**Hand-over after the customer visit: four-wheel-drive robotic lawn mower**

The customer looks after private gardens on hillsides. Their present robots drive two wheels and get stuck on banks and hummocks. They want a four-wheel-drive robot mower that works alone inside the boundary wire already laid, and docks by itself.

What it has to do:
- Climb and mow a 50% slope.
- Keep all four wheels driving where one wheel stands 50 mm higher than its neighbour on the other side.
- Turn round in a path 1.2 m wide without tearing the turf.
- Cut at least 220 mm wide. The owner sets the height by hand, at least from 35 to 65 mm.
- Run four hours on a charge, at the mean draw of 65 W that they measure in such gardens.
- Weigh no more than 22 kg, as one person carries it.
- Fit the existing shelter: 530 mm wide, 750 mm long, 380 mm high.
- Live outdoors all season, sealed to IP45, and be hosed down.
- Meet EN 50636-2-107, including the stop button, the removable disabling device, and a blade that stops within two seconds of a lift.

The dock stays as it is. It has two upward-sprung plates, 30 mm between centres. They touch the mower 96 mm above the ground and 93 mm behind its foremost point, and supply 29.4 V and 8 A.

Volume is 3,000 a year. It is a middle-priced product: cost matters, but a mower that slides off the bank comes back to us.

We are a plastics and small-metalwork shop. Assembly is by hand at benches with ordinary drivers. Each tool must pay for itself at this volume, so a separate tool for left and right needs a very good reason.

---

**What the bank asks for**

I assume 19 kg, a weight of 186 N. On a 50% slope (26.6°) gravity pulls back with 186 × 0.447 = 83 N. Grass adds about 0.1 × 186 × 0.894 = 17 N. The drives must give 100 N for long periods. Other cases are a kerb twisting a front wheel, a collision at full speed, and hosing.

**Keeping four wheels down and the turf whole**

1. **Two bodies on a fore-and-aft pivot.** On a rigid frame, a 50 mm hummock under one wheel unloads another and its drive is lost. Sprung wheels would follow the ground, but the cutting height would change with load. I let the rear body swing 10° each way. Over the front track, the narrower one at 332 mm, that gives 332 × sin 10° = 58 mm.

2. **Steered front wheels, not skid steering.** With a 380 mm wheelbase and a friction of 0.6, turning on the spot by skidding takes 0.6 × 186 × 0.19 = 21 N m. Over half the track that is 103 N of extra thrust, as much as the climb itself, and it scrapes the grass. Castors would avoid this but can't easily be driven. To circle the middle of the rear axle, the front wheels must turn atan(380/166) = 66°. They get 90° each way. The bumper's corners then sweep a circle of 2 × 0.52 = 1.04 m.

3. **Large rear wheels, small front drums.** A climb moves the weight rearward, so the rear tyres are 330 mm across. For now the battery lies low, 81 mm behind their axle. The front wheels are 130 mm, so that they can turn beneath the body.

**Drive and steering**

4. **Rear drives.** If the rear pair does all the work, each wheel needs 50 N × 0.165 m = 8.2 N m. The gearmotors give 9 N m rated and 18 peak, at 30 rpm or 0.52 m/s.
   - At peak, the 4 mm cross pin carries 18 / 0.010 = 1,800 N at each side of the 10 mm shaft: 1,800 / 8.0 mm² = 225 MPa. ISO 8752 asks 5.6 kN a side of a heavy 4 mm spring pin, so it holds.
   - The wheel's middle lies 20 mm outside the outer bearing, and the bearings are 17 mm apart. With 93 N on a wheel, the outer one carries 93 × 37/17 = 202 N. A sideways push of 0.6 × 93 = 56 N at the lawn adds 56 × 165/17 = 540 N. A 6904 bears kilonewtons.
   - The motor shaft floats in the axle, so the gearbox carries torque only.

5. **Front drives.** A 1.6 N m gearmotor inside each drum adds 1.6 / 0.065 = 25 N. At 80 rpm it keeps up with the rear wheels.

6. **Steering.** Each wheel's middle lies on its kingpin axis, so traction has little lever. Turning a 92 mm wide tyre on the spot under a quarter of the weight takes about 0.6 × 47 × 0.092/4 = 0.65 N m. A 0.5 N m worm gearmotor through 17:43 teeth gives 1.26 N m. A tolerance ring in the pinion slips at 0.9 N m, or 2.3 at the kingpin, when a kerb twists the wheel. End stops at 95° protect the cable.

7. **Pivot.** A 30 mm steel tube turns in two plastic bushes, with middles 40 mm apart. The peak reaction of both rear drives is 36 N m: 36 / 0.040 = 900 N on each bush, or 900 / (30 × 26) = 1.2 MPa. The 22 mm bore carries the cable trunk.

**Cutting, and stopping the cut**

8. **One blade on its motor's shaft.** At 2,800 rpm a 125 mm radius gives 37 m/s at the tip, so no belt or gear is needed. The guard's radius is 139 mm. The space reserved for the turning front carriers begins 143 mm from the blade's axis, so 250 mm is close to the widest cut for this layout.

9. **The motor moves, the body doesn't.** Raising the whole front body would alter the steering and lift sensing. Instead, the motor sits in a die-cast aluminium cup on two 10 mm rods and rises into a tower. A 10 × 1.5 screw moves it 45 mm. Its lead angle is about 3°, so it locks itself. A lever and cam would be quicker but need a latch. The price is 30 turns from end to end.

10. **Lift sensing in the kingpins.** Each kingpin drops 5 mm when its wheel hangs, and takes a steel ring away from an inductive sensor. A gate then brakes the blade without the controller.

**Meeting obstacles and water**

11. **Bumper.** It slides 15 mm on two steel rods. Two springs of 4.8 N/mm, preloaded by 3 mm, rise from 29 to 173 N together and take 101 N × 0.015 m = 1.5 J. The mower carries ½ × 19 × 0.52² = 2.6 J; the drives must brake the rest within the 15 mm, which has still to be worked out.

12. **Seals.** Both housings close on 5 mm foam, squeezed by 1.5 mm in a groove. O-rings seal the pivot, bumper rods and charging pins; lip seals guard the rear axles.

**Energy and wiring**

13. The dock's 29.4 V suits seven lithium-ion cells in series. Three in parallel give 25.9 V × 10.35 Ah = 268 Wh.

14. With all drivers at their limits, the current is 8.3 + 2 × (4.2 + 2.1 + 0.43) = 21.8 A, behind a 25 A fuse. One board sits in each body. A power and a signal cable pass through the pivot, and one lead goes down each kingpin. The pull-out key opens the main relay.

**Making 3,000 a year**

- **Housings, deck, rims:** injection moulded. Chassis, rear tub and rear rims are PP-GF30, the white covers ASA, the deck and guard PP. They need draft, and walls of about 3 mm. Bearing seats in the chassis are bored afterwards, because moulding alone won't hold the fits or the 37.5 mm gear centres.
- **Motor cup, axle housings, drum sleeves:** die-cast A380, then machined at the seats, grooves and threads, and on the axle housing's foot.
- **Pivot clamp and housing:** two lengths of one aluminium extrusion, bored differently.
- **Rear axles, kingpins, pivot tube:** turned stainless steel.
- **Plates, brackets, blade:** laser-cut, which needs no tool. The blade is hardened and ground on both edges of each point, as it reverses.
- **Tyres:** compression moulded, with tread flanks that lean so that the segments strip.
- **Left and right:** wheels, carriers and drives use the same pieces on both sides.
- **Bought:** motors, battery, bearings, seals, bushes, sensors, switches, screws.

**Order of assembly and service**

1. Fit charging pins, coils, sensors, nose frame and bumper to the front chassis, then the front board and pivot clamp.
2. Build the rear body: pivot, both drives from outside, battery, main board, shell.
3. Join the bodies and clamp the pivot tube.
4. Fit guide rods, cutter carrier, bridge, wiper, deck and vent ring.
5. Fit the steering carriers, gears and motors.
6. Fit guard, blade and rear wheels.
7. Close the hood; add knob and cap.

The blade comes off from below with four screws, and a rear wheel with four under its cap. The screws take ordinary drivers, but the circlips need pliers and the bearings a press.

**Check against the brief**

Three changes, more weight on the nose, a larger battery and tighter seals at cutter and kingpins, aren't in the model that follows yet, and the mower can't be released without them.

| Target | Verdict |
|---|---|
| 530 × 750 × 380 mm | Met: about 480 × 681 × 344 |
| 22 kg | Met by estimate, 19 kg; to be weighed |
| 50% slope | Thrust not yet sure: with the nose light, the rear pair's rated 109 N faces 100 N, from an assumed weight and drag that must be measured; lift sensing missed, as the nose rises before 50%; grip on wet grass, and lift sensing on the climb with the heavier nose, to be tested |
| 50 mm hummock | Met: 58 mm in front, 72 mm behind |
| Turning in 1.2 m without tearing | Width met: 1.04 m; turf to be tested |
| Cut 220 mm wide | Met: 250 mm |
| Height 35 to 65 mm | Met: 30 to 75 mm |
| Four hours at 65 W | To be tested: 268 / 65 = 4.1 h with a new pack, almost no reserve; a 3% loss of capacity uses it up, so a fourth parallel row of cells is needed (357 Wh) |
| Dock | Met: pins 30 mm apart, ends at 96 mm, 93 mm behind the nose; homing along the laid wire to be tested |
| IP45 | To be tested with the new seals, as are hosing and a season outdoors |
| EN 50636-2-107, two-second stop | To be tested; stop button and pull-out key are drawn |
| Middle price | Not costed, nor is each tool's return at 3,000 a year; both are due before release |

**Weak spots, neither of which I accept**

- On steep climbs, by my estimate from somewhere between 32 and 48%, the nose becomes so light that it rises on its kingpins as if lifted. The controller then bridges the lift sensors, but only on a steady slope with the rear drives pulling, and through a 0.1 s timer that fails safe. Meanwhile a real lift must be told from tilt and drive current. This firmware decides whether the mower is safe on the bank, and must be proved there. So the battery must move into the front body, far enough forward that the kingpins stay loaded throughout a 50% climb and the bridge can go. Its place has to be worked out from the weighed parts, and the front board must make room for it; any ballast still needed would cost run time.
- The foam wiper round the moving cup and the sliding kingpins are the likeliest ways in for water. The wiper must give way to a rubber lip or bellows, and each kingpin needs a sliding seal.

design.py (build123d, millimetres) builds the pieces and their assembly, and ends with product, the parts list, where each made piece names the folder of its shop programs. Its other words: bodies: what moves as one, the first standing still; joins: how the copies of a body hold; joints: a tree, each at 0 in the pose drawn; stops: copies that meet at the end of a range; couples: gears, screws, belts and cables; rolls: how it runs on the floor; springs: their two ends; cables: drawn only; order: each copy with the way it comes from, and how far; show: about six seconds of the product at work; along: threaded on before the wire is fixed; bends: pressed aside as the other moves; yearly: how many are made in a year; spec: the ratings, loads, sizes and flows of such a product; drives: what moves each axis. Part 1 of 4:

FILE: design.py
"""Articulated four-wheel-drive robot mower. x to its left, y rearwards, the rear axle above the origin."""
import math

from build123d import *


WALL = 3
DRAFT, CORE_DRAFT = 1, 0.55
TAPPING_PILOT = {2.9: 2.5, 4.2: 3.6, 4.8: 4.1}
CLEARANCE = {2.9: 3.4, 3: 3.4, 4: 4.5, 4.2: 4.6, 4.8: 5.3, 5: 5.5, 6: 6.6}
POST_D = 9
WELL_BORE = 10.5
SNAP_CREST, SNAP_HEIGHT = 2.1, 2.7
OVERSIZE = 0.08  # of bushes, shaft seals and spring pins, which are sold up to 0.5 over their holes
BEARING_W = 9  # 6002 and 6904 alike

# Both housings close on a foam strip in a groove; a ridge on the other half presses it and locates the halves
SEAM, GASKET_W, GASKET_T, GASKET_SQUEEZE = 0.3, 3, 5, 1.5
GROOVE_W, GROOVE_DEPTH, RIDGE_W, RIDGE_SHIFT = 3.2, 6, 1.4, 0.5
RIDGE_H = SEAM + GROOVE_DEPTH - GASKET_T + GASKET_SQUEEZE
FRONT_SEAL, REAR_SEAL = 2.8, 1.8  # the groove's middle, inside the body's plan

# Axes
REAR_R = 165
REAR_HALF_TRACK = 206
FRONT_R = 65
KING_X, KING_Y = 166, -380
BLADE_Y = -232
PIVOT_Z = 174
SWING = 10
STEER = 90
CUT_HIGH, CUT_LOW = 75, 30
LIFT = CUT_HIGH - CUT_LOW
BUMP_TRAVEL = 15
WHEEL_DROP = 5  # each front wheel sinks so far when the mower is lifted

# Front body. A plan is the half at +x, as corners (x, y, radius), anticlockwise.
BODY_FRONT, BODY_REAR, NECK_X = -436, -106, 87
BODY_PLAN = [(75, BODY_FRONT, 660), (213.5, -405, 28), (213.5, -332, 32), (NECK_X, -332, 66), (NECK_X, BODY_REAR, 14)]
CHASSIS_Z, CHASSIS_RIM = 158, 197
CHASSIS_WALL = 4.2
CHASSIS_PROUD = 1
CHASSIS_FLOOR = CHASSIS_Z + WALL
SHELL_Z = CHASSIS_RIM + SEAM
SHELL_DRAFT = 2
SUMP_PLAN = [(44, -176, 8), (44, BODY_REAR + CHASSIS_PROUD, 8)]
SUMP_Z = 147
COVER_PLAN = [(55, -453, 14), (78, -434, 22), (140, -425, 500), (215.7, -407, 30), (215.7, -329.8, 34), (89.2, -329.8, 64), (89.2, -103.8, 16)]
COVER_TOP = [(-470, 241), (-300, 255.5), (-90, 260)]
COVER_LIP, COVER_WALL, COVER_EDGE_R = 18, 2.6, 4.5
INLAY_RIM, INLAY_T, INLAY_GAP = 6.5, 2, 0.4
INLAY_END = -118
PRY_Y, PRY_W = -372, 9
LABEL, LABEL_Y = (46, 20, 3), -428
SPINE_PLAN = [(64, -411, 44), (66, -109, 16)]
SPINE_TOP = [(-420, 261), (-300, 283), (-100, 286)]
SPINE_Z, SPINE_DRAFT, SPINE_EDGE_R = 245, 7, 6
TOWER_PLAN = [(54.5, -278, 53), (54.5, -113, 33)]
TOWER_Z, TOWER_TOP, TOWER_DRAFT = 278, 344, 3.5
TOWER_BLEND, TOWER_BLEND_END = 2.5, -122
CAP_RIM, CAP_T, CAP_SKIRT = 7.5, 2.5, 16.5
TRAY_Z, TRAY_STEP_Y, TRAY_PIT_Z = 314, -197, 291
BADGE_PLAN = [(9, -28, 40), (40, -23, 12), (31, 32, 12), (8, 41, 14)]
BADGE_AT, BADGE_TILT, BADGE_T = (0, -363, 277), 11, 2.5
COVER_SCREWS = [(110, -335), (68, -418), (74, -290), (73, -126)]
COVER_BOSS_Z = 226
DECK_SCREWS = [(66, -378), (68, -262), (62, -160)]
FRONT_BOARD = (110, 128)
FRONT_BOARD_AT = (0, -350, 173)
BOARD_T, BOARD_HOLE, BOARD_INSET = 2, 3.2, 6
COIL_AT, COIL_D, COIL_L, COIL_TAB = (90, -320, 171), 12, 25, 3
COIL_SCREW = (COIL_AT[0] - 12, COIL_AT[1])
CONTACT_AT, CONTACT_D, CONTACT_PIN, CONTACT_L = (15, -423), 17, 12, 62  # they end 14 below the bumper's chin, where the dock's sprung plates reach
CONTACT_STUD, CONTACT_SEAL, THIN_NUT, TAG_T = 14, 1.15, 2.5, 0.8
SENSOR_AT = (36, -424, 178)

# Deck, and the perforated ring above it
DECK_PLAN = [(84, -413, 10), (84, -345, 20), (160, -328, 20), (218, -303, 10), (226, -245, 300), (221, -182, 12), (156, -169.5, 14), (138, -120, 120), (52, -62, 160)]
DECK_TOP, DECK_SLOPE = 166, 0.04
DECK_TEETH_Z, DECK_ARCH_Z = 77, 109
DECK_FOOT = (215.5, -176.5)
DECK_ARCHES = [(-293, -262), (-251, -229), (-218, -193)]
COLLAR = [(167, 160), (167, 165), (159, 173), (151, 176)]
RING_Z = COLLAR[-1][1]
RING_R, RING_TOP_R, RING_TOP = 159, 155, 205
RING_ROWS, RING_SLOT_W, RING_SLOT_Z = 64, 6.5, 180
RING_HOLE_D, RING_HOLE_RADII = 6.2, (103, 113, 123, 133, 143)
RING_SCREW_R, RING_SCREW_ANGLES = 143, (-25.3, 30.9, 149.1, 205.3)
VENT_D, VENT_R, VENT_STEP, VENT_PITCH = 5.5, 213, 7.8, 9.4
ARM_SWEEP = 79

# Bumper. Its sections are halves in x and z.
BOW_FRONT, BOW_R = -516, 585
BOW_BACK, BOW_BACK_R = -480, 800
BOW_SECTION = [(203, 156.5, 8), (203, 209.5, 8)]
CHIN_SECTION = [(103, 110, 12), (136, 152, 24), (166, 158, 0), (166, 172, 0)]
CHIN_SETBACK = (22, 6)
GUIDE_X, GUIDE_Z = 191.5, 182.5
ARM_X, ARM_W, ARM_H, ARM_END = 193, 17, 23, -422
LUG_FRONT, LUG_BACK = -432, -403
LUG_CORE = [(182, -409.5), (195, -407), (195, -404.8), (182, -405)]
GUIDE_D, GUIDE_WASHER, GUIDE_GLAND, GUIDE_SLOT = 7.938, 1, (11.1, 2.4), (1.7, 1.5)
GUIDE_TAIL_D, GUIDE_LEAD_IN, GUIDE_BLEND = 7, 20, 1  # the smallest shaft of a DIN 6799 clip 6; the O-ring's lead-in to ISO 3601-2, in degrees, and its radius
GUIDE_ROOT, SPRING_SEAT, GUIDE_STOP, GUIDE_END = -467, -447, -362, -358.5  # along y: the shoulder, the spring's seat, the clip, the tail
BUMP_STOP = ARM_END + BUMP_TRAVEL
ARM_RELIEF_Z = 145
TONGUE_W, TONGUE_H, TONGUE_Z, TONGUE_END = 96, 25, 186, -453
FRAME_W, FRAME_H, FRAME_BACK, FRAME_DEPTH = 128, 39, -438.5, 9.5
FRAME_SCREW_X, FRAME_PILOT = 55, 7.6
MAGNET_D, MAGNET_T, MAGNET_FACE = 8, 12, TONGUE_END - 1.2
BUMP_SPRING = dict(wire=1.6, outer=12.2, active_coils=10, free_length=42)

# Rear body
REAR_PLAN = [(52, -53, 270), (108, -74, 8), (152, -74, 9), (152, 124, 9)]
REAR_RIM, TUB_Z = 207, 112
TUB_INSET, TUB_BAND = 1.6, 8
NICHE_X, NICHE_W = 145.5, 74
REAR_SHELL_Z = REAR_RIM + SEAM
BARREL_Z, BARREL_R = 143, 178
LID_X, LID_GAP, LID_RIM = 86, 0.6, 4.5
ISLAND_PLAN = [(43, -90, 0), (41, 36, 26)]
STOP_Y, STOP_FLOOR, STOP_D = -14, 308, 44
STOP_HEAD_H, STOP_RAISE, STOP_TRAVEL, STOP_BUTTON = 2.2, 8, 3, 17
STOP_GASKET = 0.8  # squeezed from 1
RAIN_AT, RAIN_L, RAIN_NUT = (4, -42), 12, 2.4
RAIN_TAG = -WALL - RAIN_NUT - TAG_T
SAFETY_AT, BREATHER_AT = (64, 4), (-64, 4)  # under the lid
BAY_FLOOR = [(-90, 296), (42, 296), (92, 272), (96, 262), (140, 262)]
HINGE_Y, HINGE_Z, HINGE_X, LID_END, LID_OPEN = 108, 272, 60, 117, 90
REST_W, REST_Y, REST_TOP = 140, 120, 274  # the lip that the open lid leans on; rain drains past its ends
HINGE_T, HINGE_W, HINGE_SCREW_X, HINGE_AHEAD = 1.9, 10, 45, 6.5
HINGE_FLOOR, HINGE_SCREWS = BAY_FLOOR[-1][1], [(x, HINGE_Y - HINGE_AHEAD) for x in (HINGE_SCREW_X, -HINGE_SCREW_X)]
KEYPAD = (130, 44, 1.2)
REAR_SCREWS = [(124, -52, 288), (124, 102, 263)]
BATTERY, BATTERY_Y = (150, 62, 72), 81  # 7S3P cells of 18650
BATTERY_Z = TUB_Z + WALL
PAD_FITTED = 2.2
STRAP_Z, STRAP_X, STRAP_T = BATTERY_Z + BATTERY[2] + PAD_FITTED, 88, 1.9
MAIN_BOARD = (230, 84)
MAIN_BOARD_AT = (0, -2, 214)

VOLTS = 25.9
BLADE_AMPS, REAR_AMPS, FRONT_AMPS, STEER_AMPS = 8.3, 4.2, 2.1, 0.43  # the drivers' limits
TRUNK_AMPS = BLADE_AMPS + 2 * (FRONT_AMPS + STEER_AMPS)
# Sockets, from the middle of their board; those of the sides are given for the left
MAIN_SOCKETS = {"battery": (-62, 32), "power": (18, 31), "signal": (-14, 31), "keypad": (54, 33), "motor": (103, 2), "stop": (0, 16), "key": (44, 14), "rain": (0, -35)}
FRONT_SOCKETS = {"power": (31, 54), "signal": (-31, 54), "blade": (0, 54), "coil": (50, 16), "reader": (50, 4), "lift": (50, -8), "steering": (50, -30), "motor": (27, -30), "bump": (29, -57), "charge": (0, -57)}

# Swing pivot
PIVOT_D, PIVOT_BORE, PIVOT_PLAY = 30, 22.225, 0.04
BLOCK_D, BLOCK_CORE, BUSH_D, EAR_X, EAR_T, EAR_SCREW_X = 42, 28, 34, 37, 6, 29
CLAMP_Y, CLAMP_L = -168, 54
HOUSING_Y, HOUSING_L = -40, 62
BLOCK_FLAT, BLOCK_INSET, CLAMP_SCREW_INSET, STOP_SLOT = 20, 9, 14, (15.2, 9.525)
PIVOT_CLIP = HOUSING_Y + HOUSING_L + 2.1
PIVOT_END = PIVOT_CLIP + 4.5
GLAND_D, GLAND_SEAT, GLAND_DEPTH = 39.5, 33.8, 3.2
GLAND_FRONT, GLAND_REAR = BODY_REAR + 6, -57

# Rear drive, along the axle from the mower's middle
DRIVE_D, DRIVE_L, DRIVE_SHAFT, DRIVE_PCD, DRIVE_PILOT = 45, 104, 10, 35, (22, 5)
DRIVE_FACE, PLATE_T, HOUSING_PCD = 157, 3.04, 62
HOUSING_FACE, DRIVE_SEAL_SEAT = DRIVE_FACE + PLATE_T, 49.1
AXLE_START, AXLE_PIN, DRIVE_SHAFT_END = 162.7, 166.5, 172.5
AXLE_D, AXLE_BEARINGS, AXLE_SEAT = 20, (164.5, 181.5), 18.49  # 6904 bearings
HUB_START, HUB_FLANGE, HUB_FACE = AXLE_BEARINGS[1] + BEARING_W, 202, 210
HUB_NOSE, HUB_SQUARE, HUB_D, HUB_PCD = 25, 31.75, 42, 31
AXLE_SEAL, AXLE_SEAL_D = HUB_START + 3, 40
HOUSING_END = AXLE_SEAL + 7
HUB_BORE, KEY_W, KEY_L, KEY_DEPTH, KEY_AT = 12, 4, 16, 2.5, 200  # keyway to DIN 6885

# Rear wheel, from its middle plane
TYRE_HALF, TYRE_BASE, TYRE_SEAT, BEAD_R, BEAD_HALF = 32, 160.5, 140, 135, 3
BEAD_GRIP = 0.8 * BEAD_HALF  # the rim's halves squeeze the bead between them
TYRE_CROWN, TYRE_SHOULDER = 3, 9
REAR_PITCHES = 40
KNOB_SIDE = 14
REAR_FLANK, FRONT_FLANK = 26, 35  # the tread blocks' leading and trailing faces lean so that the mould's segments strip
FLANGE_R, FLANGE_FACE, RIM_SCREW_R, RIM_SCREWS, RIM_JOINT = 141, 33, 125, 8, 14.5
DISH = [(25, 10), (93, 2), (99, 4), (102, 9), (106, 27), (113, FLANGE_FACE)]
HUB_CAP_R, HUB_CAP_TOP, WEB_Z, WEB_T = 23, 18, HUB_FACE - REAR_HALF_TRACK, 3.5
WHEEL_SOCKET, WHEEL_RING_BORE, WHEEL_PLATE_T = 6, 26, 1.9
WHEEL_PHASE = 14

# Front wheel, from its middle plane
DRUM_R, DRUM_HALF, FRONT_BASE, FRONT_SHOULDER = 44, 44, 62, 50
FRONT_PITCHES = 16
DOME_R, DOME_TOP, PLUG_R, PLUG_TOP = 42.5, 57, 24, 61
DRUM_BEARING, DRUM_WEB, DRUM_SCREW_R, DRUM_TAPER = 15, 31, 35, 0.85
HUB_MOTOR_D, HUB_MOTOR_L, HUB_MOTOR_FACE, HUB_MOTOR_PCD = 32, 70, 27, 24
HUB_SHAFT, HUB_SHAFT_FLATS, HUB_SHAFT_END = 8, 6, 47
SLEEVE_ROOT, SLEEVE_D, SLEEVE_FLANGE, SLEEVE_PCD, SLEEVE_TAP = -58, 52, 6, 44, 6.5

# Steering, from the kingpin's axis
BRACKET_T, BRACKET_W, BRACKET_BEND, BRACKET_TOP, BRACKET_NOSE = 4.76, 48, 5, 154, 18
FAIRING_WALL, FAIRING_HALF, FAIRING_BACK, FAIRING_EDGE = 2.5, 27.5, -70.5, -49
TURRET_R, TURRET_Z, TURRET_BAND_Z, TURRET_FLUTES = 35, 133, 145, 14
FAIRING_SCREWS = [(-40, 13), (-40, -13)]
FAIRING_HOLE, FAIRING_HOLE_X, FAIRING_HOLE_Z = 3, -56.5, 94
KING_D, KING_BORE, KING_SPIGOT, KING_COLLAR, KING_FLAT, KING_TOP = 15, 6.5, 14, 20, 5.5, 215
KING_BEARINGS, KING_SEAT, KING_PLAY = (160, 181), 15.97, 0.03  # 6002 bearings, in whose greased inner rings the kingpin slides
MODULE, GEAR_TEETH, PINION_TEETH, GEAR_Z, GEAR_W = 1.25, 43, 17, 195, 7
GEAR_CENTRES = MODULE * (GEAR_TEETH + PINION_TEETH) / 2
GEAR_HUB_Z = KING_BEARINGS[1] + BEARING_W
WORM_SHAFT, WORM_SHAFT_L, PINION_BORE, PINION_BUSH, PINION_SEAT, PINION_SEAT_L = 6, 20, 8, 8, GEAR_Z - 2, 6
STEER_PLATE_Z, STEER_PLATE_T = 205, 3.04
STEER_TOP = STEER_PLATE_Z + STEER_PLATE_T
GEAR_RIB_R, GEAR_RIB_Z = 16, STEER_PLATE_Z - 0.3
STEER_STOP = STEER + 5  # here a spoke under the gear meets a lug on the kingpin's tower
STEER_LUG_R, STEER_LUG_ANGLE, STEER_LUG_TOP, SPOKE_ANGLE = 22, 40, GEAR_Z + 3.5, 10
STEER_LUG_CORE_R, STEER_LUG_CORE_ANGLE = 19.4, 26
STEER_POSTS = [(x, y) for x in (-38, -74) for y in (-27, 27)]
WORM_HOLES = [(x, y) for x in (8, -25) for y in (-9, 9)]
READER_X, READER_SCREW_Y = 21.5, 9
LIFT_SENSOR, LIFT_SENSOR_Y, LIFT_SCREW_X = (20, 10, 5), 18.5, 6.5
CABLE_COVER_T, CABLE_COVER_SCREWS = 1.6, [(-22, 13), (-22, -13)]
ANGLE_RING_D, ANGLE_RING_H, ANGLE_RING_Z = 25, 5, STEER_TOP + 0.8

# Cutter, drawn at its highest, from the blade's axis
BLADE_R, BLADE_T, BLADE_DISC, BLADE_ARM, BLADE_PCD, BLADE_PILOT = 125, 1.9, 78, 18, 32, 20
BLADE_EDGE, BLADE_BEVEL = 90, 25
BOSS_Z, BOSS_TOP, BOSS_D, BOSS_SEAT, BOSS_POCKET = CUT_HIGH + BLADE_T, 100, 44, 82, 16
CUP_Z, CUP_TOP, CUP_R, CUP_BORE = 105, 269, 32.5, 29.2
CUTTER_D, CUTTER_L, CUTTER_PCD = 57, 76, 40
CUTTER_SHAFT, CUTTER_SPIGOT, CUTTER_FLATS, CUTTER_TAP = 12, 10, 8, 13
COOLER_R, COOLER_T, GUARD_SCREW_R = 62, 3.04, 50
ROD_X, ROD_D, ROD_FOOT, ROD_TOP, GUIDE_SLEEVE_Z, ROD_BUSH = 46, 10, 165, CUP_TOP + 2, 235, 12
SOCKET_TOP, WELL_TOP = GUIDE_SLEEVE_Z - 2 - LIFT, 171
LEAD_Y, LEAD_D, LEAD_PITCH, LEAD_COLLAR, LEAD_STEM, LEAD_TOP = 51, 10, 1.5, 12.5, 8, 327
NUT_SCREW_X, NUT_FLANGE, NUT_L, NUT_TOP = 10.5, 28, 14, CUP_TOP - WALL
LEAD_FOOT = NUT_TOP - NUT_L - LIFT  # the nut runs between the screw's collar and a washer on its foot, so that the knob can't strain cup or bridge
BRIDGE_T = 3.04
LEAD_CLIP = ROD_TOP + BRIDGE_T + 1.05
KNOB_Z, KNOB_TOP, KNOB_R, KNOB_FLAT = TRAY_Z + 1, 336, 22, 3
GAUGE_AT, GAUGE_D, GAUGE_SPIGOT, GAUGE_EDGE, GAUGE_STEP = (30, 24), 6.35, 5, TRAY_PIT_Z + 3, 5
GUARD_R, GUARD_RIM_Z, GUARD_SKIRT_Z, GUARD_TEETH_Z, GUARD_TEETH = 139, 91, 83, 71, 48
WIPER_R, WIPER_RIM, WIPER_BORE, WIPER_T, WIPER_FITTED = 42, 38.6, CUP_R - 1.1, 4, 2.8


def lean(height, degrees=DRAFT):
    return height * math.tan(math.radians(degrees))


def both(half):
    """Points at +x and their mirror images."""
    return [*half, *[(-p[0], *p[1:]) for p in reversed(half)]]


def polar(radius, count, start=0):
    return [(radius * math.cos(a), radius * math.sin(a)) for a in (math.radians(start + 360 * k / count) for k in range(count))]


def oblong(width, height, radius, x=0, y=0):
    return [(x + i * width / 2, y + j * height / 2, radius) for i, j in ((1, -1), (1, 1), (-1, 1), (-1, -1))]


def inset(corners, by):
    """The rounded polygon that runs so far inside another."""
    moved = []
    for a, b, c in zip(corners[-1:] + corners, corners, corners[1:] + corners[:1]):
        u, v = Vector(b[0] - a[0], b[1] - a[1]).normalized(), Vector(c[0] - b[0], c[1] - b[1]).normalized()
        p = Vector(b[0], b[1]) + Vector(-u.Y - v.Y, u.X + v.X) * (by / (1 + u.dot(v)))
        moved.append((p.X, p.Y, b[2] and max(b[2] - math.copysign(1, u.cross(v).Z) * by, 0.5)))
    return moved


def rounded(corners):
    """A face in XY through corners (x, y) or (x, y, radius)."""
    ends, edges = [], []
    for a, b, c in zip(corners[-1:] + corners, corners, corners[1:] + corners[:1]):
        p, radius = Vector(b[0], b[1]), b[2] if len(b) > 2 else 0
        u, v = (Vector(a[0], a[1]) - p).normalized(), (Vector(c[0], c[1]) - p).normalized()
        half = math.radians(u.get_angle(v)) / 2
        ends.append((p + u * (radius / math.tan(half)), p + (u + v).normalized() * (radius / math.sin(half) - radius), p + v * (radius / math.tan(half))) if radius else (p,))
    for here, there in zip(ends, ends[1:] + ends[:1]):
        edges += [Edge.make_three_point_arc(*here)] if len(here) > 1 else []
        edges.append(Edge.make_line(here[-1], there[0]))
    return Face(Wire(edges))


def drafted(corners, z0, z1, degrees=DRAFT, by=0, plane=Plane.XY):
    """A prism of this outline, less by, at z0; it narrows toward z1 by the draft."""
    return Solid.make_loft([plane * Pos(0, 0, z) * rounded(inset(corners, by + lean(abs(z - z0), degrees))).outer_wire() for z in (z0, z1)], ruled=True)


def wedge(r0, r1, middle, angle, z0, z1, degrees):
    """A drafted block between two radii, whose flanks point at the axis and lie this angle apart at z0."""
    cos, sin = math.cos(math.radians(angle / 2)), math.sin(math.radians(angle / 2))
    return Rot(0, 0, middle) * drafted([(r * cos, side * r * sin, 0.5) for r, side in ((r0, -1), (r1, -1), (r1, 1), (r0, 1))], z0, z1, degrees)


def band(plan, middle, width, z0, z1, degrees=0):
    """A ring whose middle runs so far inside a plan; it narrows toward z1 by the draft."""
    return drafted(both(plan), z0, z1, degrees, middle - width / 2) - drafted(both(plan), z0, z1, -degrees, middle + width / 2)


def section(profile):
    """The face that a profile of (radius, z) revolves from."""
    return Plane.XZ * rounded(profile)


def spun(profile, x=0, y=0):
    return Pos(x, y) * Solid.revolve(section(profile), 360, Axis.Z)


def peg(d, z0, z1, degrees=0, x=0, y=0):
    """A pin or hole of diameter d at z0 that narrows toward z1 by the draft."""
    return spun([(0, z0), (d / 2, z0), (d / 2 - lean(abs(z1 - z0), degrees), z1), (0, z1)], x, y)


def pilot(screw, z0, z1, x=0, y=0):
    """The cored hole for a tapping screw that enters at z0."""
    return peg(TAPPING_PILOT[screw], z0, z1, CORE_DRAFT, x, y)


def block(x0, x1, y0, y1, z0, z1):
    return Solid.make_box(x1 - x0, y1 - y0, z1 - z0, Plane(origin=(x0, y0, z0)))


def across(face, half=300):
    """A face in y and z, swept along x."""
    return Solid.extrude(Plane.YZ.offset(-half) * face, (2 * half, 0, 0))


def under(arc, down=0, half=300):
    """All that lies under an arc through three points (y, z), lowered by down."""
    a, b, c = [Vector(y, z - down) for y, z in arc]
    return across(Face(Wire([Edge.make_three_point_arc(a, b, c), *Wire.make_polygon([c, (c.X, 0), (a.X, 0), a], close=False).edges()])), half)


def eased(solid, radius, floor):
    """The solid with its top edges rounded: those that lie wholly above the floor."""
    return solid.fillet(radius, [e for e in solid.edges() if min(v.Z for v in e.vertices()) > floor + 0.1])


def at(x, y, z, way=(0, 0, 1)):
    return Location(Plane(origin=(x, y, z), z_dir=way))


AFT = Plane(origin=(0, 0, 0), x_dir=(-1, 0, 0), z_dir=(0, 1, 0))  # its y is up, its z rearwards
DOWN, FORWARD, REARWARD = (0, 0, -1), (0, -1, 0), (0, 1, 0)
KINGS = [Pos(KING_X, KING_Y), Pos(-KING_X, KING_Y) * Rot(0, 0, 180)]
DRUMS = [king * Pos(0, 0, FRONT_R) * Rot(0, 90, 0) for king in KINGS]
WORMS = [king * Pos(-GEAR_CENTRES, 0, STEER_TOP) * Rot(180, 0, 0) for king in KINGS]
AXLES = [Pos(0, 0, REAR_R) * Rot(0, 0, turn) * Rot(0, 90, 0) for turn in (0, 180)]
SHAFTS = [axle * Rot(0, 0, -side * WHEEL_PHASE) for axle, side in zip(AXLES, (1, -1))]
WHEELS = [shaft * Pos(0, 0, REAR_HALF_TRACK) for shaft in SHAFTS]
CUTTER = Pos(0, BLADE_Y)
GAUGE = CUTTER * Pos(*GAUGE_AT)
BADGE = Pos(*BADGE_AT) * Rot(BADGE_TILT, 0, 0)
PANEL = Pos(0, *[(a + b) / 2 for a, b in zip(*BAY_FLOOR[1:3])]) * Rot(-math.degrees(math.atan2(BAY_FLOOR[1][1] - BAY_FLOOR[2][1], BAY_FLOOR[2][0] - BAY_FLOOR[1][0])), 0, 0)
PLATE_POSTS = both([(KING_X + x, KING_Y + y) for x, y in STEER_POSTS])
RING_SCREWS = [(RING_SCREW_R * math.cos(math.radians(a)), BLADE_Y + RING_SCREW_R * math.sin(math.radians(a))) for a in RING_SCREW_ANGLES]


def board_holes(size, place=(0, 0)):
    return [p[:2] for p in oblong(size[0] - 2 * BOARD_INSET, size[1] - 2 * BOARD_INSET, 0, *place[:2])]


def ear_holes(start, length):
    return both([(EAR_SCREW_X, start + BLOCK_INSET), (EAR_SCREW_X, start + length - BLOCK_INSET)])


def posts(places, floor, top, screw, depth=14):
    """Screw posts inside a floor whose outer face is at z = floor. A tall one is cored from below, and the tallest stand on a wider foot."""
    d = 2 * screw + 0.6
    add([peg(d, top, floor + 1, -DRAFT, *p) for p in places])
    add([pilot(screw, top, top - min(depth, top - floor - 2), *p) for p in places], mode=Mode.SUBTRACT)
    if top - floor > 65:
        d = WELL_BORE + 1.5
        add([peg(d, top - depth, floor + 1, -DRAFT, *p) for p in places])
    if top - floor > depth + 10:
        add([peg(d - 4.4, top - depth - 2, floor - 1, -DRAFT, *p) for p in places], mode=Mode.SUBTRACT)


def wells(places, floor, top):
    """Wells that let a driver reach a cover's screws from below."""
    add([peg(WELL_BORE + 4, top, floor + 1, -0.7, *p) for p in places])
    add([peg(WELL_BORE, top - WALL, floor - 1, -0.7, *p) for p in places], mode=Mode.SUBTRACT)
    add([peg(CLEARANCE[4.2], top + 1, top - WALL - 1, 0, *p) for p in places], mode=Mode.SUBTRACT)


def gland(face, way):
    """A collar round the pivot tube whose face, at this y, holds an O-ring; way is 1 if it looks rearward."""
    place = at(0, face, PIVOT_Z, (0, way, 0))
    add(place * peg(GLAND_D, 0, -8, -DRAFT))
    r, bore = GLAND_SEAT / 2, PIVOT_D / 2 + 0.3
    add(place * spun([(0, 0), (r + 0.5, 0), (r + 0.03, -0.5), (r, -GLAND_DEPTH), (bore, -GLAND_DEPTH), (bore, -14), (0, -14)]), mode=Mode.SUBTRACT)


def snap_windows(r, floor):
    return copies(drafted(oblong(3, 8, 0, r - 1.25), floor - 6, floor + SNAP_HEIGHT, DRAFT), 4)


def snap_lips(r, floor):
    """Four lips in a round recess that catch a cap's bead; windows in the recess's floor core them."""
    z = floor + SNAP_HEIGHT
    add(copies(spun([(r + 0.5, z), (r - 0.6, z), (r - 0.55, z + 0.6), (r + 0.5, z + 1.7)]) & drafted(oblong(r, 7.4, 0, r), z, z + 2, 3), 4))
    add(snap_windows(r, floor), mode=Mode.SUBTRACT)


def snap_bead(r, floor):
    """The foot of a cap's skirt for such a recess, from the outside in."""
    return [(r - 0.7, floor + SNAP_HEIGHT), (r - 0.1, floor + SNAP_CREST), (r - 0.11, floor + 0.9), (r - 0.9, floor), (r - 2.3, floor)]


def copies(solid, count, start=0):
    return [Rot(0, 0, start + 360 * k / count) * solid for k in range(count)]


# ---------------------------------------------------------------- front body

def chassis_form(by=0):
    """The chassis as a solid, or what lies so far inside its skin."""
    floor, rim = min(by, WALL), CHASSIS_RIM + bool(by)
    start = by - lean(rim - CHASSIS_RIM)
    tray = drafted(both(BODY_PLAN), rim, CHASSIS_Z + floor, by=start - CHASSIS_PROUD)
    return tray.fuse(drafted(both(SUMP_PLAN), rim, SUMP_Z + floor, by=start)).clean()


def lug_pocket(x):
    return drafted(oblong(ARM_W + 1.4, ARM_H + 0.75, 2, -x, GUIDE_Z), LUG_FRONT - 1, BUMP_STOP, 0.6, plane=AFT)


def guide_bore(x):
    """A guide's way: the seat of its O-ring, a loose hole in the outer wall, and its bearing in the cross wall"""
    r, seat, floor = GUIDE_D / 2, GUIDE_GLAND[0] / 2, BUMP_STOP + GUIDE_GLAND[1]
    bearing = [(r + 0.36, LUG_BACK + 2), (r + 0.13, LUG_BACK + 4), (r + 0.13, GUIDE_STOP + 1), (0, GUIDE_STOP + 1)]
    return at(x, 0, GUIDE_Z, REARWARD) * spun([(0, ARM_END), (seat, ARM_END), (seat, BUMP_STOP), (seat - 0.03, floor), (r + 0.36, floor), *bearing])


def front_chassis_blank(stock=0.3):
    """As moulded: stock in the seats of the kingpins' bearings, the pinions' bushes and the guide rods."""
    within = chassis_form(1)
    with BuildPart() as chassis:
        add(chassis_form())
        for side in (1, -1):  # lugs that take the bumper's arms
            add(drafted(oblong(ARM_W + 7, LUG_BACK - LUG_FRONT, 2, side * ARM_X, (LUG_BACK + LUG_FRONT) / 2), CHASSIS_RIM, GUIDE_Z - ARM_H / 2 - WALL))
        add(chassis_form(CHASSIS_WALL), mode=Mode.SUBTRACT)
        add(band(BODY_PLAN, FRONT_SEAL - RIDGE_SHIFT, RIDGE_W, CHASSIS_RIM, CHASSIS_RIM + RIDGE_H, 2))
        for side in (1, -1):
            add(drafted(oblong(ARM_W + 5, 9, 1, side * ARM_X, LUG_BACK - 4.66), CHASSIS_RIM, CHASSIS_FLOOR - 1, -0.5) & within & block(-300, 300, -500, 0, 0, CHASSIS_RIM))
            add(peg(MODULE * (GEAR_TEETH + 3.5), GEAR_Z - 1, CHASSIS_RIM, -2, side * KING_X, KING_Y), mode=Mode.SUBTRACT)
            add(drafted(oblong(40, WALL, 0, side * (GUIDE_X + 1), GUIDE_STOP - WALL / 2 - 0.1), GUIDE_Z + 7, CHASSIS_Z + 1, -0.5) & within)  # the guide's cross wall
            add([lug_pocket(side * ARM_X), guide_bore(side * GUIDE_X)], mode=Mode.SUBTRACT)
            add(drafted([(side * x, y, 0.8) for x, y in LUG_CORE[::side]], CHASSIS_Z, CHASSIS_Z + 10, DRAFT), mode=Mode.SUBTRACT)
            boss = at(side * FRAME_SCREW_X, FRAME_BACK, TONGUE_Z, FORWARD)
            add([boss * peg(7, 0, -5.5, -2), drafted(oblong(5, 6, 1, side * FRAME_SCREW_X, FRAME_BACK + 6), TONGUE_Z + 4.5, CHASSIS_Z + 1, -0.5)])  # a rib behind the boss keeps its pilot blind
            add(boss * pilot(2.9, 1, -FRAME_PILOT), mode=Mode.SUBTRACT)
        # kingpin towers, braced to the walls, with a bearing from each end; beside each a tube carries the end of the pinion's shaft
        low, high = KING_BEARINGS
        seat, shoulder, top = KING_SEAT - stock, low + BEARING_W, high + BEARING_W
        for king in KINGS:
            add([king * peg(37, top, CHASSIS_Z + 1, -DRAFT), king * peg(PINION_BUSH + 4.5, PINION_SEAT, CHASSIS_Z + 1, -0.6, -GEAR_CENTRES)])
            add([king * drafted(oblong(2.5, 102, 0), CHASSIS_Z + 1, high, 0.6) & within, king * drafted(oblong(86, 2.5, 0, 8), CHASSIS_Z + 1, GUIDE_Z - 8, 0.6) & within])
            lug = wedge(KING_SEAT, STEER_LUG_R, 180, STEER_LUG_ANGLE, STEER_LUG_TOP, CHASSIS_Z + 1, -CORE_DRAFT)  # the steering's end stop, cored to a channel
            add(king * (lug - wedge(STEER_LUG_CORE_R, STEER_LUG_R + WALL, 180, STEER_LUG_CORE_ANGLE, STEER_LUG_TOP, CHASSIS_Z, CORE_DRAFT)))
            bore = [(16.6, CHASSIS_Z), (seat, low - 0.5), (seat - 0.1, shoulder), (14.6, shoulder), (14.4, (shoulder + high) / 2), (14.6, high), (seat - 0.1, high), (seat, top - 0.8), (16.5, top)]
            add([king * spun([(0, CHASSIS_Z), *bore, (16.7, STEER_LUG_TOP), (0, STEER_LUG_TOP)]), king * peg(PINION_BUSH - 2 * stock, PINION_SEAT, CHASSIS_FLOOR, CORE_DRAFT, -GEAR_CENTRES)], mode=Mode.SUBTRACT)
        # ribs that lead the pivot's load to the walls
        add([drafted(oblong(NECK_X - EAR_SCREW_X, 2.5, 0, math.copysign((NECK_X + EAR_SCREW_X) / 2, x), y), SUMP_Z + 1, PIVOT_Z - 4, 0.6) & within for x, y in ear_holes(CLAMP_Y, CLAMP_L)])
        # well of the motor cup with the wiper's recess, and the sockets of the guide rods
        add(spun([(0, CHASSIS_Z + 1), (WIPER_R + 3.2, CHASSIS_Z + 1), (WIPER_R + 3, CHASSIS_FLOOR + 2.5), (38.3, CHASSIS_FLOOR + 2.5), (38, WELL_TOP), (0, WELL_TOP)], 0, BLADE_Y))
        for x in (ROD_X, -ROD_X):
            add([peg(ROD_D + 6, SOCKET_TOP, CHASSIS_Z + 1, -DRAFT, x, BLADE_Y), drafted(oblong(2.6, 44, 0, x, BLADE_Y), CHASSIS_Z + 1, SOCKET_TOP - 5, 0.6)])
            add(drafted(oblong(24, 2.6, 0, x + math.copysign(17, x), BLADE_Y), CHASSIS_Z + 1, WELL_TOP + 5, 0.6))
        wiper = peg(2 * WIPER_R + 0.4, CHASSIS_Z, CHASSIS_Z + WIPER_FITTED, 3, 0, BLADE_Y).cut(*[peg(ROD_D + 4, CHASSIS_Z - 1, CHASSIS_FLOOR + 1, -3, x, BLADE_Y) for x in (ROD_X, -ROD_X)])
        add([wiper, peg(72.8, WELL_TOP + 3, CHASSIS_FLOOR - 0.5, DRAFT, 0, BLADE_Y)], mode=Mode.SUBTRACT)
        for x in (ROD_X, -ROD_X):
            add(spun([(0, CHASSIS_Z), (5.2, CHASSIS_Z), (5, ROD_FOOT - WALL), (2.75, ROD_FOOT - WALL), (2.75, ROD_FOOT), (4.85 - stock, ROD_FOOT), (5.08 - stock, SOCKET_TOP - 0.8), (5.5, SOCKET_TOP), (0, SOCKET_TOP)], x, BLADE_Y), mode=Mode.SUBTRACT)
        gland(GLAND_FRONT, 1)
        wells(both(COVER_SCREWS), CHASSIS_Z, COVER_BOSS_Z)
        posts(PLATE_POSTS, CHASSIS_Z, STEER_PLATE_Z, 4.2)
        posts(ear_holes(CLAMP_Y, CLAMP_L), SUMP_Z, PIVOT_Z - EAR_T / 2, 4.8, 19)
        posts(board_holes(FRONT_BOARD, FRONT_BOARD_AT), CHASSIS_Z, FRONT_BOARD_AT[2], 2.9, 11)
        posts(both([SENSOR_AT[:2]]), CHASSIS_Z, SENSOR_AT[2], 2.9, 12)
        add([peg(POST_D, CHASSIS_Z + 16, CHASSIS_Z + 1, -DRAFT, *p) for p in both(DECK_SCREWS)])
        add([pilot(4.2, CHASSIS_Z, CHASSIS_Z + 14, *p) for p in both(DECK_SCREWS)], mode=Mode.SUBTRACT)
        posts(both([COIL_SCREW]), CHASSIS_Z, COIL_AT[2], 2.9, 9)
        add([peg(COIL_D - 1, COIL_AT[2], CHASSIS_Z + 1, -DRAFT, x, y) - peg(COIL_D - 4.6, COIL_AT[2], CHASSIS_Z, DRAFT, x, y) for x, y, _ in both([COIL_AT])])
        add([peg(5.1, CHASSIS_Z, CHASSIS_FLOOR, 0, *p) + peg(8.6, CHASSIS_Z, CHASSIS_Z + CONTACT_SEAL, 2, *p) for p in both([CONTACT_AT])], mode=Mode.SUBTRACT)
        # ribs that stiffen the neck's walls
        for x, y in both([(NECK_X - 7, -200), (NECK_X - 7, -250), (NECK_X - 7, -145)]):
            add(drafted(oblong(10, 2.4, 0, x, y), CHASSIS_Z + 1, CHASSIS_RIM - 1, 0.6))
    return chassis.part


def make_front_chassis():
    low, high = KING_BEARINGS
    with BuildPart() as chassis:
        add(front_chassis_blank())
        add([king * peg(2 * KING_SEAT, z0, z1) for king in KINGS for z0, z1 in ((CHASSIS_Z, low + BEARING_W), (high, high + BEARING_W))], mode=Mode.SUBTRACT)
        add([king * peg(PINION_BUSH, PINION_SEAT, PINION_SEAT - PINION_SEAT_L, 0, -GEAR_CENTRES) for king in KINGS], mode=Mode.SUBTRACT)
        add([peg(ROD_D, SOCKET_TOP, ROD_FOOT, 0, x, BLADE_Y) for x in (ROD_X, -ROD_X)], mode=Mode.SUBTRACT)
    return chassis.part


def gasket_outlines(plan, middle):
    return inset(both(plan), middle - GASKET_W / 2), inset(both(plan), middle + GASKET_W / 2)


def gasket(plan, middle):
    outer, inner = gasket_outlines(plan, middle)
    with BuildPart() as strip:
        extrude(rounded(outer), GASKET_T, dir=(0, 0, 1))
        extrude(rounded(inner), GASKET_T, dir=(0, 0, 1), mode=Mode.SUBTRACT)
    return strip.part


def make_front_gasket():
    return gasket(BODY_PLAN, FRONT_SEAL)


def make_front_shell():
    """The white wall between chassis and cover, with the gasket's groove in its foot."""
    ledge = SHELL_Z + GROOVE_DEPTH + 2
    with BuildPart() as shell:
        add(drafted(both(BODY_PLAN), SHELL_Z, 270, SHELL_DRAFT))
        add([drafted(both(BODY_PLAN), SHELL_Z, ledge, -DRAFT, 2 * FRONT_SEAL), drafted(both(BODY_PLAN), ledge, 270, -0.6, 4.5)], mode=Mode.SUBTRACT)
        add(band(BODY_PLAN, FRONT_SEAL, GROOVE_W, SHELL_Z, SHELL_Z + GROOVE_DEPTH, 0.6), mode=Mode.SUBTRACT)
        add(under(COVER_TOP, COVER_WALL + INLAY_T + 0.1), mode=Mode.INTERSECT)
    return shell.part


def inlay_form(gap):
    """The inlay's outline as a prism, with this gap to its recess."""
    field = drafted(both(COVER_PLAN), 235, 265, 0, INLAY_RIM + gap) & block(-300, 300, -500, INLAY_END - gap, 0, 300)
    return field - drafted(both(SPINE_PLAN), 230, 270, 0, -1 - gap)


def blended(spine, tower):
    """Both as one, with a blend round the tower's foot that ends where the spine rounds off behind."""
    ahead = block(-100, 100, -500, TOWER_BLEND_END, 0, 400)
    with BuildPart() as joined:
        add(spine & ahead)
        add(tower & ahead)
        fillet([edge for edge in joined.edges(Select.NEW) if edge.center().Y < TOWER_BLEND_END - 1], TOWER_BLEND)
        add([spine - ahead, tower - ahead])
    return joined.part


def cover_form(by=0):
    """Lip, spine and tower as one solid, or what lies so far inside their skin."""
    floor = 215 - bool(by)
    plate = drafted(both(COVER_PLAN), floor, 275, SHELL_DRAFT, by - lean(229 - floor, SHELL_DRAFT)) & under(COVER_TOP, by * (1 + INLAY_T / COVER_WALL))
    spine = drafted(both(SPINE_PLAN), SPINE_Z - 12, 300, SPINE_DRAFT, by - lean(12, SPINE_DRAFT)) & under(SPINE_TOP, by)
    spine = eased(spine, SPINE_EDGE_R - by, SPINE_Z - 12)
    tower = drafted(both(TOWER_PLAN), TOWER_Z - 12, TOWER_TOP - by * 2, TOWER_DRAFT, by - lean(12, TOWER_DRAFT))
    with BuildPart() as form:
        add(eased(plate, COVER_EDGE_R - 1.5 * by, floor))
        add(spine.fuse(tower) if by else blended(spine, eased(tower, 1.5, TOWER_Z)))
        step = drafted(oblong(200, 200, 0, 0, TRAY_STEP_Y + 100), TRAY_Z - by, TOWER_Z, -2, by)  # the knob's tray, deeper in front for the height gauge
        add(drafted(both(TOWER_PLAN), TOWER_TOP + 1, TRAY_PIT_Z - by, 2, CAP_RIM + 7.5 - by) - step, mode=Mode.SUBTRACT)
    return form.part


def make_top_cover():
    with BuildPart() as cover:
        add(cover_form())
        add(BADGE * eased(drafted(both(BADGE_PLAN), -8, 0, 20, -6), 1.5, -8))
        add(cover_form(COVER_WALL), mode=Mode.SUBTRACT)
        add(BADGE * drafted(both(BADGE_PLAN), -12, -COVER_WALL, 20, -4.5), mode=Mode.SUBTRACT)
        add(BADGE * peg(6, 0.5, -0.4, 40), mode=Mode.SUBTRACT)  # room for the gate on the badge's back
        add(under(COVER_TOP, COVER_LIP), mode=Mode.SUBTRACT)
        add(inlay_form(0) - under(COVER_TOP, INLAY_T), mode=Mode.SUBTRACT)
        add(drafted(both(TOWER_PLAN), TOWER_TOP + 1, TOWER_TOP - CAP_T, 0, CAP_RIM - 0.3), mode=Mode.SUBTRACT)
        add(drafted(oblong(16, 21, 2, 0, TOWER_PLAN[1][1]), TOWER_TOP + 1, TOWER_TOP - CAP_T - 1, 3), mode=Mode.SUBTRACT)  # lets a nail under the cap
        add(peg(LEAD_STEM + 5, TRAY_Z - 7, TRAY_Z - 1, -DRAFT, 0, BLADE_Y + LEAD_Y) + peg(LEAD_STEM + 8, TRAY_Z - 4.5, TRAY_Z - 1, -DRAFT, 0, BLADE_Y + LEAD_Y))
        add([peg(LEAD_STEM + 0.5, TRAY_Z - 8, TRAY_Z, 0, 0, BLADE_Y + LEAD_Y), peg(LEAD_STEM + 3.3, TRAY_Z - 2.6, TRAY_Z, 0, 0, BLADE_Y + LEAD_Y)], mode=Mode.SUBTRACT)
        r, mouth = GAUGE_D / 2 + 0.4, TRAY_PIT_Z - COVER_WALL
        add(GAUGE * peg(GAUGE_D + 4.2, GAUGE_EDGE, TRAY_PIT_Z - 1, -2))  # the gauge is read at this collar's edge
        add(GAUGE * spun([(0, mouth), (r + 1.3, mouth), (r, mouth + COVER_WALL / 2), (r + 0.05, GAUGE_EDGE), (0, GAUGE_EDGE)]), mode=Mode.SUBTRACT)
        add([peg(POST_D - 0.6, COVER_BOSS_Z, 262, -0.6, *p) & under(COVER_TOP, INLAY_T + 1) for p in both(COVER_SCREWS)])
        add([pilot(4.2, COVER_BOSS_Z, 262, *p) & under(COVER_TOP, INLAY_T + 2.2) for p in both(COVER_SCREWS)], mode=Mode.SUBTRACT)
    return cover.part


def make_inlay():
    with BuildPart() as inlay:
        add(inlay_form(INLAY_GAP) & under(COVER_TOP))
        add(under(COVER_TOP, INLAY_T), mode=Mode.SUBTRACT)
        with Locations(*both([(COVER_PLAN[3][0] - INLAY_RIM, PRY_Y, 250)])):  # notches to pry it out
            Box(6, PRY_W, 30, mode=Mode.SUBTRACT)
        add(drafted(oblong(*LABEL, 0, LABEL_Y), 235, 265, 0) - under(COVER_TOP, 0.5), mode=Mode.SUBTRACT)
    return inlay.part

def make_tower_cap():
    with BuildPart() as cap:
        add(drafted(both(TOWER_PLAN), TOWER_TOP - CAP_T, TOWER_TOP, 0, CAP_RIM))
        add(drafted(both(TOWER_PLAN), TOWER_TOP - CAP_T, TOWER_TOP - 11, 2, CAP_SKIRT))  # the skirt, whose foam band seals the tray and holds the cap
        add(drafted(both(TOWER_PLAN), TOWER_TOP - CAP_T, TOWER_TOP - 11, -1, CAP_SKIRT + 2.1), mode=Mode.SUBTRACT)
    return cap.part


def make_badge():
    with BuildPart() as badge:
        add(eased(drafted(both(BADGE_PLAN), 0, BADGE_T, 10), 0.8, 0))
        add(drafted(both(BADGE_PLAN), BADGE_T - 0.6, BADGE_T + 0.1, -30, 7), mode=Mode.SUBTRACT)
    return badge.part


def deck_form(by=0):
    """The deck as a solid, or what lies so far inside its skin."""
    floor = DECK_TEETH_Z - bool(by)
    slope = across(rounded([(-500, 0), (0, 0), *[(y, DECK_TOP - by + DECK_SLOPE * (y - BLADE_Y)) for y in (0, -500)]]))
    with BuildPart() as form:
        add(eased(drafted(both(DECK_PLAN), floor, 185, DRAFT, by - 1) & slope, 4 - by, floor))
        add(spun([(0, COLLAR[0][1] - 1.6 * by), (COLLAR[0][0] + 0.2 - 0.9 * by, COLLAR[0][1] - 1.6 * by), *[(r - by * 0.92, z - by * (0.45 if z < RING_Z - 5 else 1)) for r, z in COLLAR[1:]], (0, RING_Z - by)], 0, BLADE_Y))
        add(drafted(both(BODY_PLAN), 190, CHASSIS_Z - by, DRAFT, -CHASSIS_PROUD - 0.6 - by), mode=Mode.SUBTRACT)
        add(drafted(oblong(50, 80, 0, 0, -80), 190, SUMP_Z + 4 - by, DRAFT, -by), mode=Mode.SUBTRACT)
    return form.part


def deck_notches():
    """The gaps of the combs and the wheel arches, all open downward."""
    def arch(a, b, top):
        return [(a - 0.6, 60), (b + 0.6, 60), (b, top, (b - a) / 2 - 0.6), (a, top, (b - a) / 2 - 0.6)]
    gaps = [Solid.extrude(Plane.YZ.offset(x) * rounded(arch(a, b, DECK_ARCH_Z)), (26, 0, 0)) for x in (208, -234) for a, b in DECK_ARCHES]
    gaps += [Solid.extrude(Plane.XZ.offset(400) * rounded(arch(x - 10, x + 10, DECK_ARCH_Z - 6)), (0, -20, 0)) for x in range(-60, 61, 30)]
    gaps += [Solid.extrude(Plane.XZ.offset(55) * rounded(arch(x - 10, x + 10, DECK_ARCH_Z - 6)), (0, -55, 0)) for x in range(-75, 76, 30)]
    for x in (KING_X, -KING_X):
        gaps.append(spun([(0, 60), (ARM_SWEEP + 9, 60), (ARM_SWEEP + 8, 98), (ARM_SWEEP + 1, 98), (ARM_SWEEP, CHASSIS_Z + 0.5, 3), (0, CHASSIS_Z + 0.5)], x, KING_Y))
    return gaps


def make_deck():
    with BuildPart() as deck:
        add(deck_form())
        add(deck_form(WALL), mode=Mode.SUBTRACT)
        add(deck_notches(), mode=Mode.SUBTRACT)
        add([drafted(oblong(2.8, 17, 0.8, x, DECK_FOOT[1]), DECK_TEETH_Z, DECK_TEETH_Z + 7, 2) for x in (DECK_FOOT[0], -DECK_FOOT[0])])
        add([peg(WELL_BORE, 150, 180, 0, *p) for p in both(COVER_SCREWS[2:])], mode=Mode.SUBTRACT)  # a driver's way to the cover screws
        add([peg(72, 190, 150, -0.5, 0, BLADE_Y), drafted(oblong(92, 80, 8, 0, -139), 140, 190, 0.5)], mode=Mode.SUBTRACT)
        add([peg(264, 165, 190, 0, 0, BLADE_Y) & block(x, x + 100, -290, -100, 160, 200) for x in (98, -198)], mode=Mode.SUBTRACT)  # air from the ring
        add([peg(CLEARANCE[4.2], 150, 180, 0, *p) for p in both(DECK_SCREWS) + RING_SCREWS], mode=Mode.SUBTRACT)
        vents = []
        for row in range(6):
            radius = VENT_R - row * VENT_STEP
            spots = [(radius * math.cos(s / radius), BLADE_Y + radius * math.sin(s / radius)) for s in (25 - VENT_PITCH * (k + row / 2 + row // 2 * 2) for k in range(11))]
            vents += [(x, y) for x, y in spots if y > -299 + 4 * max(row - 2, 0) and (row < 5 or y < -262)]
        add([peg(VENT_D, 159, 175, 0, *p) for p in both(vents)], mode=Mode.SUBTRACT)
    return deck.part


def ring_form(by=0):
    return spun([(0, RING_Z - bool(by)), (RING_R - by, RING_Z - bool(by)), (RING_TOP_R - by, RING_TOP - by, 6 - by), (0, RING_TOP - by)], 0, BLADE_Y)


def ring_notch():
    return drafted([(-23, RING_Z - 9, 0), (23, RING_Z - 9, 0), (22, PIVOT_Z + 21, 12), (-22, PIVOT_Z + 21, 12)], -95, -66, 0, plane=AFT)


RING_OPEN_ROWS = [row for row in range(RING_ROWS) if not 70 <= 360 * row / RING_ROWS <= 110 and not 210 <= 360 * row / RING_ROWS <= 330]


def ring_cutout():
    return drafted(both(BODY_PLAN), RING_Z - 1, 215, -0.5, -CHASSIS_PROUD - 0.3)


def ring_slots():
    slot = drafted(oblong(20, RING_SLOT_W, RING_SLOT_W / 2 - 0.5, RING_TOP_R + 3.5), RING_TOP + 1, RING_SLOT_Z, 0.7)
    return [CUTTER * Rot(0, 0, 360 * row / RING_ROWS) * slot for row in RING_OPEN_ROWS]


def make_ring():
    with BuildPart() as ring:
        add(ring_form())
        add(ring_form(WALL), mode=Mode.SUBTRACT)
        add([peg(POST_D - 0.6, RING_Z, RING_TOP - 1, -0.6, *p) for p in RING_SCREWS])
        add([pilot(4.2, RING_Z, RING_TOP - 4, *p) for p in RING_SCREWS], mode=Mode.SUBTRACT)
        add([ring_cutout(), ring_notch()], mode=Mode.SUBTRACT)
        add(ring_slots(), mode=Mode.SUBTRACT)
        spots = [polar(radius, RING_ROWS)[row] for radius in RING_HOLE_RADII for row in RING_OPEN_ROWS]
        spots = [(x, y + BLADE_Y) for x, y in spots if abs(x) > NECK_X + 7 + max(-y - 40, 0) * 0.55]
        add([peg(RING_HOLE_D, 195, 212, 0, *p) for p in spots if all(math.dist(p, q) > 8.5 for q in RING_SCREWS)], mode=Mode.SUBTRACT)
    return ring.part


def behind(y, radius, slope=0):
    """An upright drum whose front lies at this y at the bow's lower edge."""
    return spun([(0, 90), (radius - slope * 66, 90), (radius + slope * 74, 230), (0, 230)], 0, y + radius).rotate(Axis((0, y + radius, 0), (0, 0, 1)), 90)


def bumper_form(by=0):
    """Bow and chin as one solid that runs on rearward, or what lies so far inside their skin."""
    back = -440 + bool(by)
    bow = drafted(both(BOW_SECTION), back, -530, 2, by - 0.5, AFT) & behind(BOW_FRONT + by, BOW_R - by)
    chin = drafted(both(CHIN_SECTION), back, -530, 2, by - 1.4, AFT) & behind(BOW_FRONT + CHIN_SETBACK[1] + by, BOW_R - by, (CHIN_SETBACK[0] - CHIN_SETBACK[1]) / 46)
    front = [e for e in bow.edges() if max(v.Y for v in e.vertices()) < back - 1]
    low = [e for e in chin.edges() if max(v.Y for v in e.vertices()) < back - 1 and e.center().Z < 158]
    return bow.fillet(5.5 - by, front).fuse(chin.fillet(4 - by, low))


def arm_reliefs():
    """Scallops in the bumper's floor, in which the steering arms turn while it is pushed in"""
    top = BOW_SECTION[0][1] + WALL + 1.5
    return [spun([(0, ARM_RELIEF_Z), (ARM_SWEEP, ARM_RELIEF_Z), (ARM_SWEEP, top), (ARM_SWEEP - 8, top + 8), (0, top + 8)], x, KING_Y - BUMP_TRAVEL) for x in (KING_X, -KING_X)]


def make_bumper():
    with BuildPart() as bumper:
        add(bumper_form())
        add(bumper_form(WALL), mode=Mode.SUBTRACT)
        add(behind(BOW_BACK, BOW_BACK_R), mode=Mode.SUBTRACT)
        room = bumper_form(WALL / 2)
        reach = room.fuse(block(-300, 300, -458, 0, 0, 300))
        for x in (-155, -115, -75, 75, 115, 155):  # ribs
            add((drafted(oblong(1.4, 49, 0, x, GUIDE_Z + 0.5), -460, -520, -0.5, plane=AFT) & room) - behind(BOW_BACK - 4, BOW_BACK_R))
        add(arm_reliefs(), mode=Mode.SUBTRACT)
        for side in (1, -1):  # arms, open toward the middle, round the tubes for the guides
            x = side * ARM_X
            arm = drafted(oblong(ARM_W, ARM_H, 1.8, x, GUIDE_Z), ARM_END, -490, -0.5, 0.1, AFT) - drafted(oblong(ARM_W, ARM_H - 4.4, 1, x - side * 2.2, GUIDE_Z), ARM_END, -490, 0.5, 0, AFT)
            add([arm & reach, drafted(oblong(7, 1.6, 0, x + side * 3.6, GUIDE_Z), SPRING_SEAT, -490, -0.5, plane=AFT) & reach])
            x = side * GUIDE_X
            add((AFT * peg(GUIDE_D + 4, SPRING_SEAT, -495, -0.5, x, GUIDE_Z)) & reach)
            r, floor = GUIDE_D / 2, GUIDE_ROOT - 10
            add(AFT * spun([(0, SPRING_SEAT), (r + 0.22, SPRING_SEAT), (r + 0.03, GUIDE_ROOT), (3.04, GUIDE_ROOT), (2.95, floor), (2.8, floor), (2.6, floor - 3), (0, floor - 3)], x, GUIDE_Z), mode=Mode.SUBTRACT)
        add((drafted(oblong(TONGUE_W, TONGUE_H, 2.5, 0, TONGUE_Z), TONGUE_END, -520, -0.6, 0, AFT) - drafted(oblong(TONGUE_W, TONGUE_H, 2.5, 0, TONGUE_Z), TONGUE_END, -520, 0.5, 1.8, AFT)) & room)
        for x in (SENSOR_AT[0], -SENSOR_AT[0]):  # tubes for the magnets, with a bead in the mouth
            add((AFT * peg(MAGNET_D + 3.4, TONGUE_END, -520, -0.5, x, TONGUE_Z)) & room)
            r, floor = MAGNET_D / 2, MAGNET_FACE - MAGNET_T
            mouth = [(r + 0.1, TONGUE_END), (r - 0.23, MAGNET_FACE + 0.5), (r - 0.23, MAGNET_FACE + 0.2), (r, MAGNET_FACE)]
            add(AFT * spun([(0, TONGUE_END), *mouth, (r - 0.04, floor), (3.6, floor), (3, -511), (0, -511)], x, TONGUE_Z), mode=Mode.SUBTRACT)
    return bumper.part


GUIDE_L, GUIDE_STUD = GUIDE_END - GUIDE_ROOT, 9
GUIDE_RELIEF, GUIDE_GROOVE = (3.8, -1.5, 1.5), (6, GUIDE_STOP - GUIDE_ROOT - 0.05, 0.75)
GUIDE_CONE_L = (GUIDE_D - GUIDE_TAIL_D) / 2 / math.tan(math.radians(GUIDE_LEAD_IN))
GUIDE_TAIL = [(GUIDE_D / 2, GUIDE_GROOVE[1] - GUIDE_CONE_L, GUIDE_BLEND), (GUIDE_TAIL_D / 2, GUIDE_GROOVE[1]), (GUIDE_TAIL_D / 2, GUIDE_L - 0.5), (GUIDE_TAIL_D / 2 - 0.5, GUIDE_L)]
GUIDE = [(1.9, -GUIDE_STUD), (2.5, 0.6 - GUIDE_STUD), (2.5, 0), (GUIDE_D / 2, 0), *GUIDE_TAIL]


def make_bumper_guide():
    """A rod with a stud for the bumper's insert. Its tail takes the driver's slot and the clip's groove clear through the O-ring, which a cone then opens"""
    width, depth = GUIDE_SLOT
    with BuildPart() as rod:
        revolve(section([(0, -GUIDE_STUD), *GUIDE, (0, GUIDE_L)]), Axis.Z)
        revolve([groove(*GUIDE_RELIEF), groove(*GUIDE_GROOVE)], Axis.Z, mode=Mode.SUBTRACT)
        add(block(-GUIDE_D, GUIDE_D, -width / 2, width / 2, GUIDE_L - depth, GUIDE_L), mode=Mode.SUBTRACT)
    return rod.part


def make_nose_frame():
    with BuildPart() as frame:
        add(eased(drafted(oblong(FRAME_W, FRAME_H, 5), 0, FRAME_DEPTH, 2), 1.2, 0))
        add(drafted(oblong(FRAME_W - 7, FRAME_H - 7, 2), FRAME_DEPTH, 2.5, 2), mode=Mode.SUBTRACT)
        add(drafted(oblong(TONGUE_W + 3, TONGUE_H + 3, 3), 2.5, 0, 2), mode=Mode.SUBTRACT)  # the bumper's tongue passes through
        with Locations(*both([(FRAME_SCREW_X, 0)])):
            Hole(CLEARANCE[2.9] / 2)
    return frame.part


CONTACT_BODY = [(CONTACT_PIN / 2 - 2.5, -CONTACT_L), (CONTACT_PIN / 2, 2.5 - CONTACT_L), (CONTACT_PIN / 2, -4), (CONTACT_D / 2, -4), (CONTACT_D / 2, 0)]
CONTACT_THREAD = [(2.5, 0), (2.5, CONTACT_STUD - 0.6), (1.9, CONTACT_STUD)]


def make_charging_contact():
    with BuildPart() as contact:
        revolve(section([(0, -CONTACT_L), *CONTACT_BODY, *CONTACT_THREAD, (0, CONTACT_STUD)]), Axis.Z)
    return contact.part


def board(size):
    with BuildPart() as bare:
        with BuildSketch():
            RectangleRounded(*size, 3)
            with Locations(*board_holes(size)):
                Circle(BOARD_HOLE / 2, mode=Mode.SUBTRACT)
        extrude(amount=BOARD_T)
    return bare.part


def make_front_board():
    return board(FRONT_BOARD)


def make_main_board():
    return board(MAIN_BOARD)


BUMP_SPRING_FITTED = BUMP_STOP - GUIDE_WASHER - SPRING_SEAT


def make_bumper_spring():
    return sleeve(BUMP_SPRING["outer"], BUMP_SPRING["outer"] - 2 * BUMP_SPRING["wire"], BUMP_SPRING_FITTED)


# ---------------------------------------------------------------- rear body

def drive_niche(side, by):
    """Sets an end wall in behind the bosses of its drive, so that their pilots stay blind"""
    ceiling = Solid.extrude(Plane.XZ.offset(50) * rounded([(side * x, z + by) for x, z in ((130, 100), (170, 100), (170, 197), (130, 193))]), (0, 100, 0))
    return drafted(oblong(30, NICHE_W, 3, side * (NICHE_X + 15)), REAR_RIM - 7, TUB_Z - 5, -DRAFT, -by) & ceiling
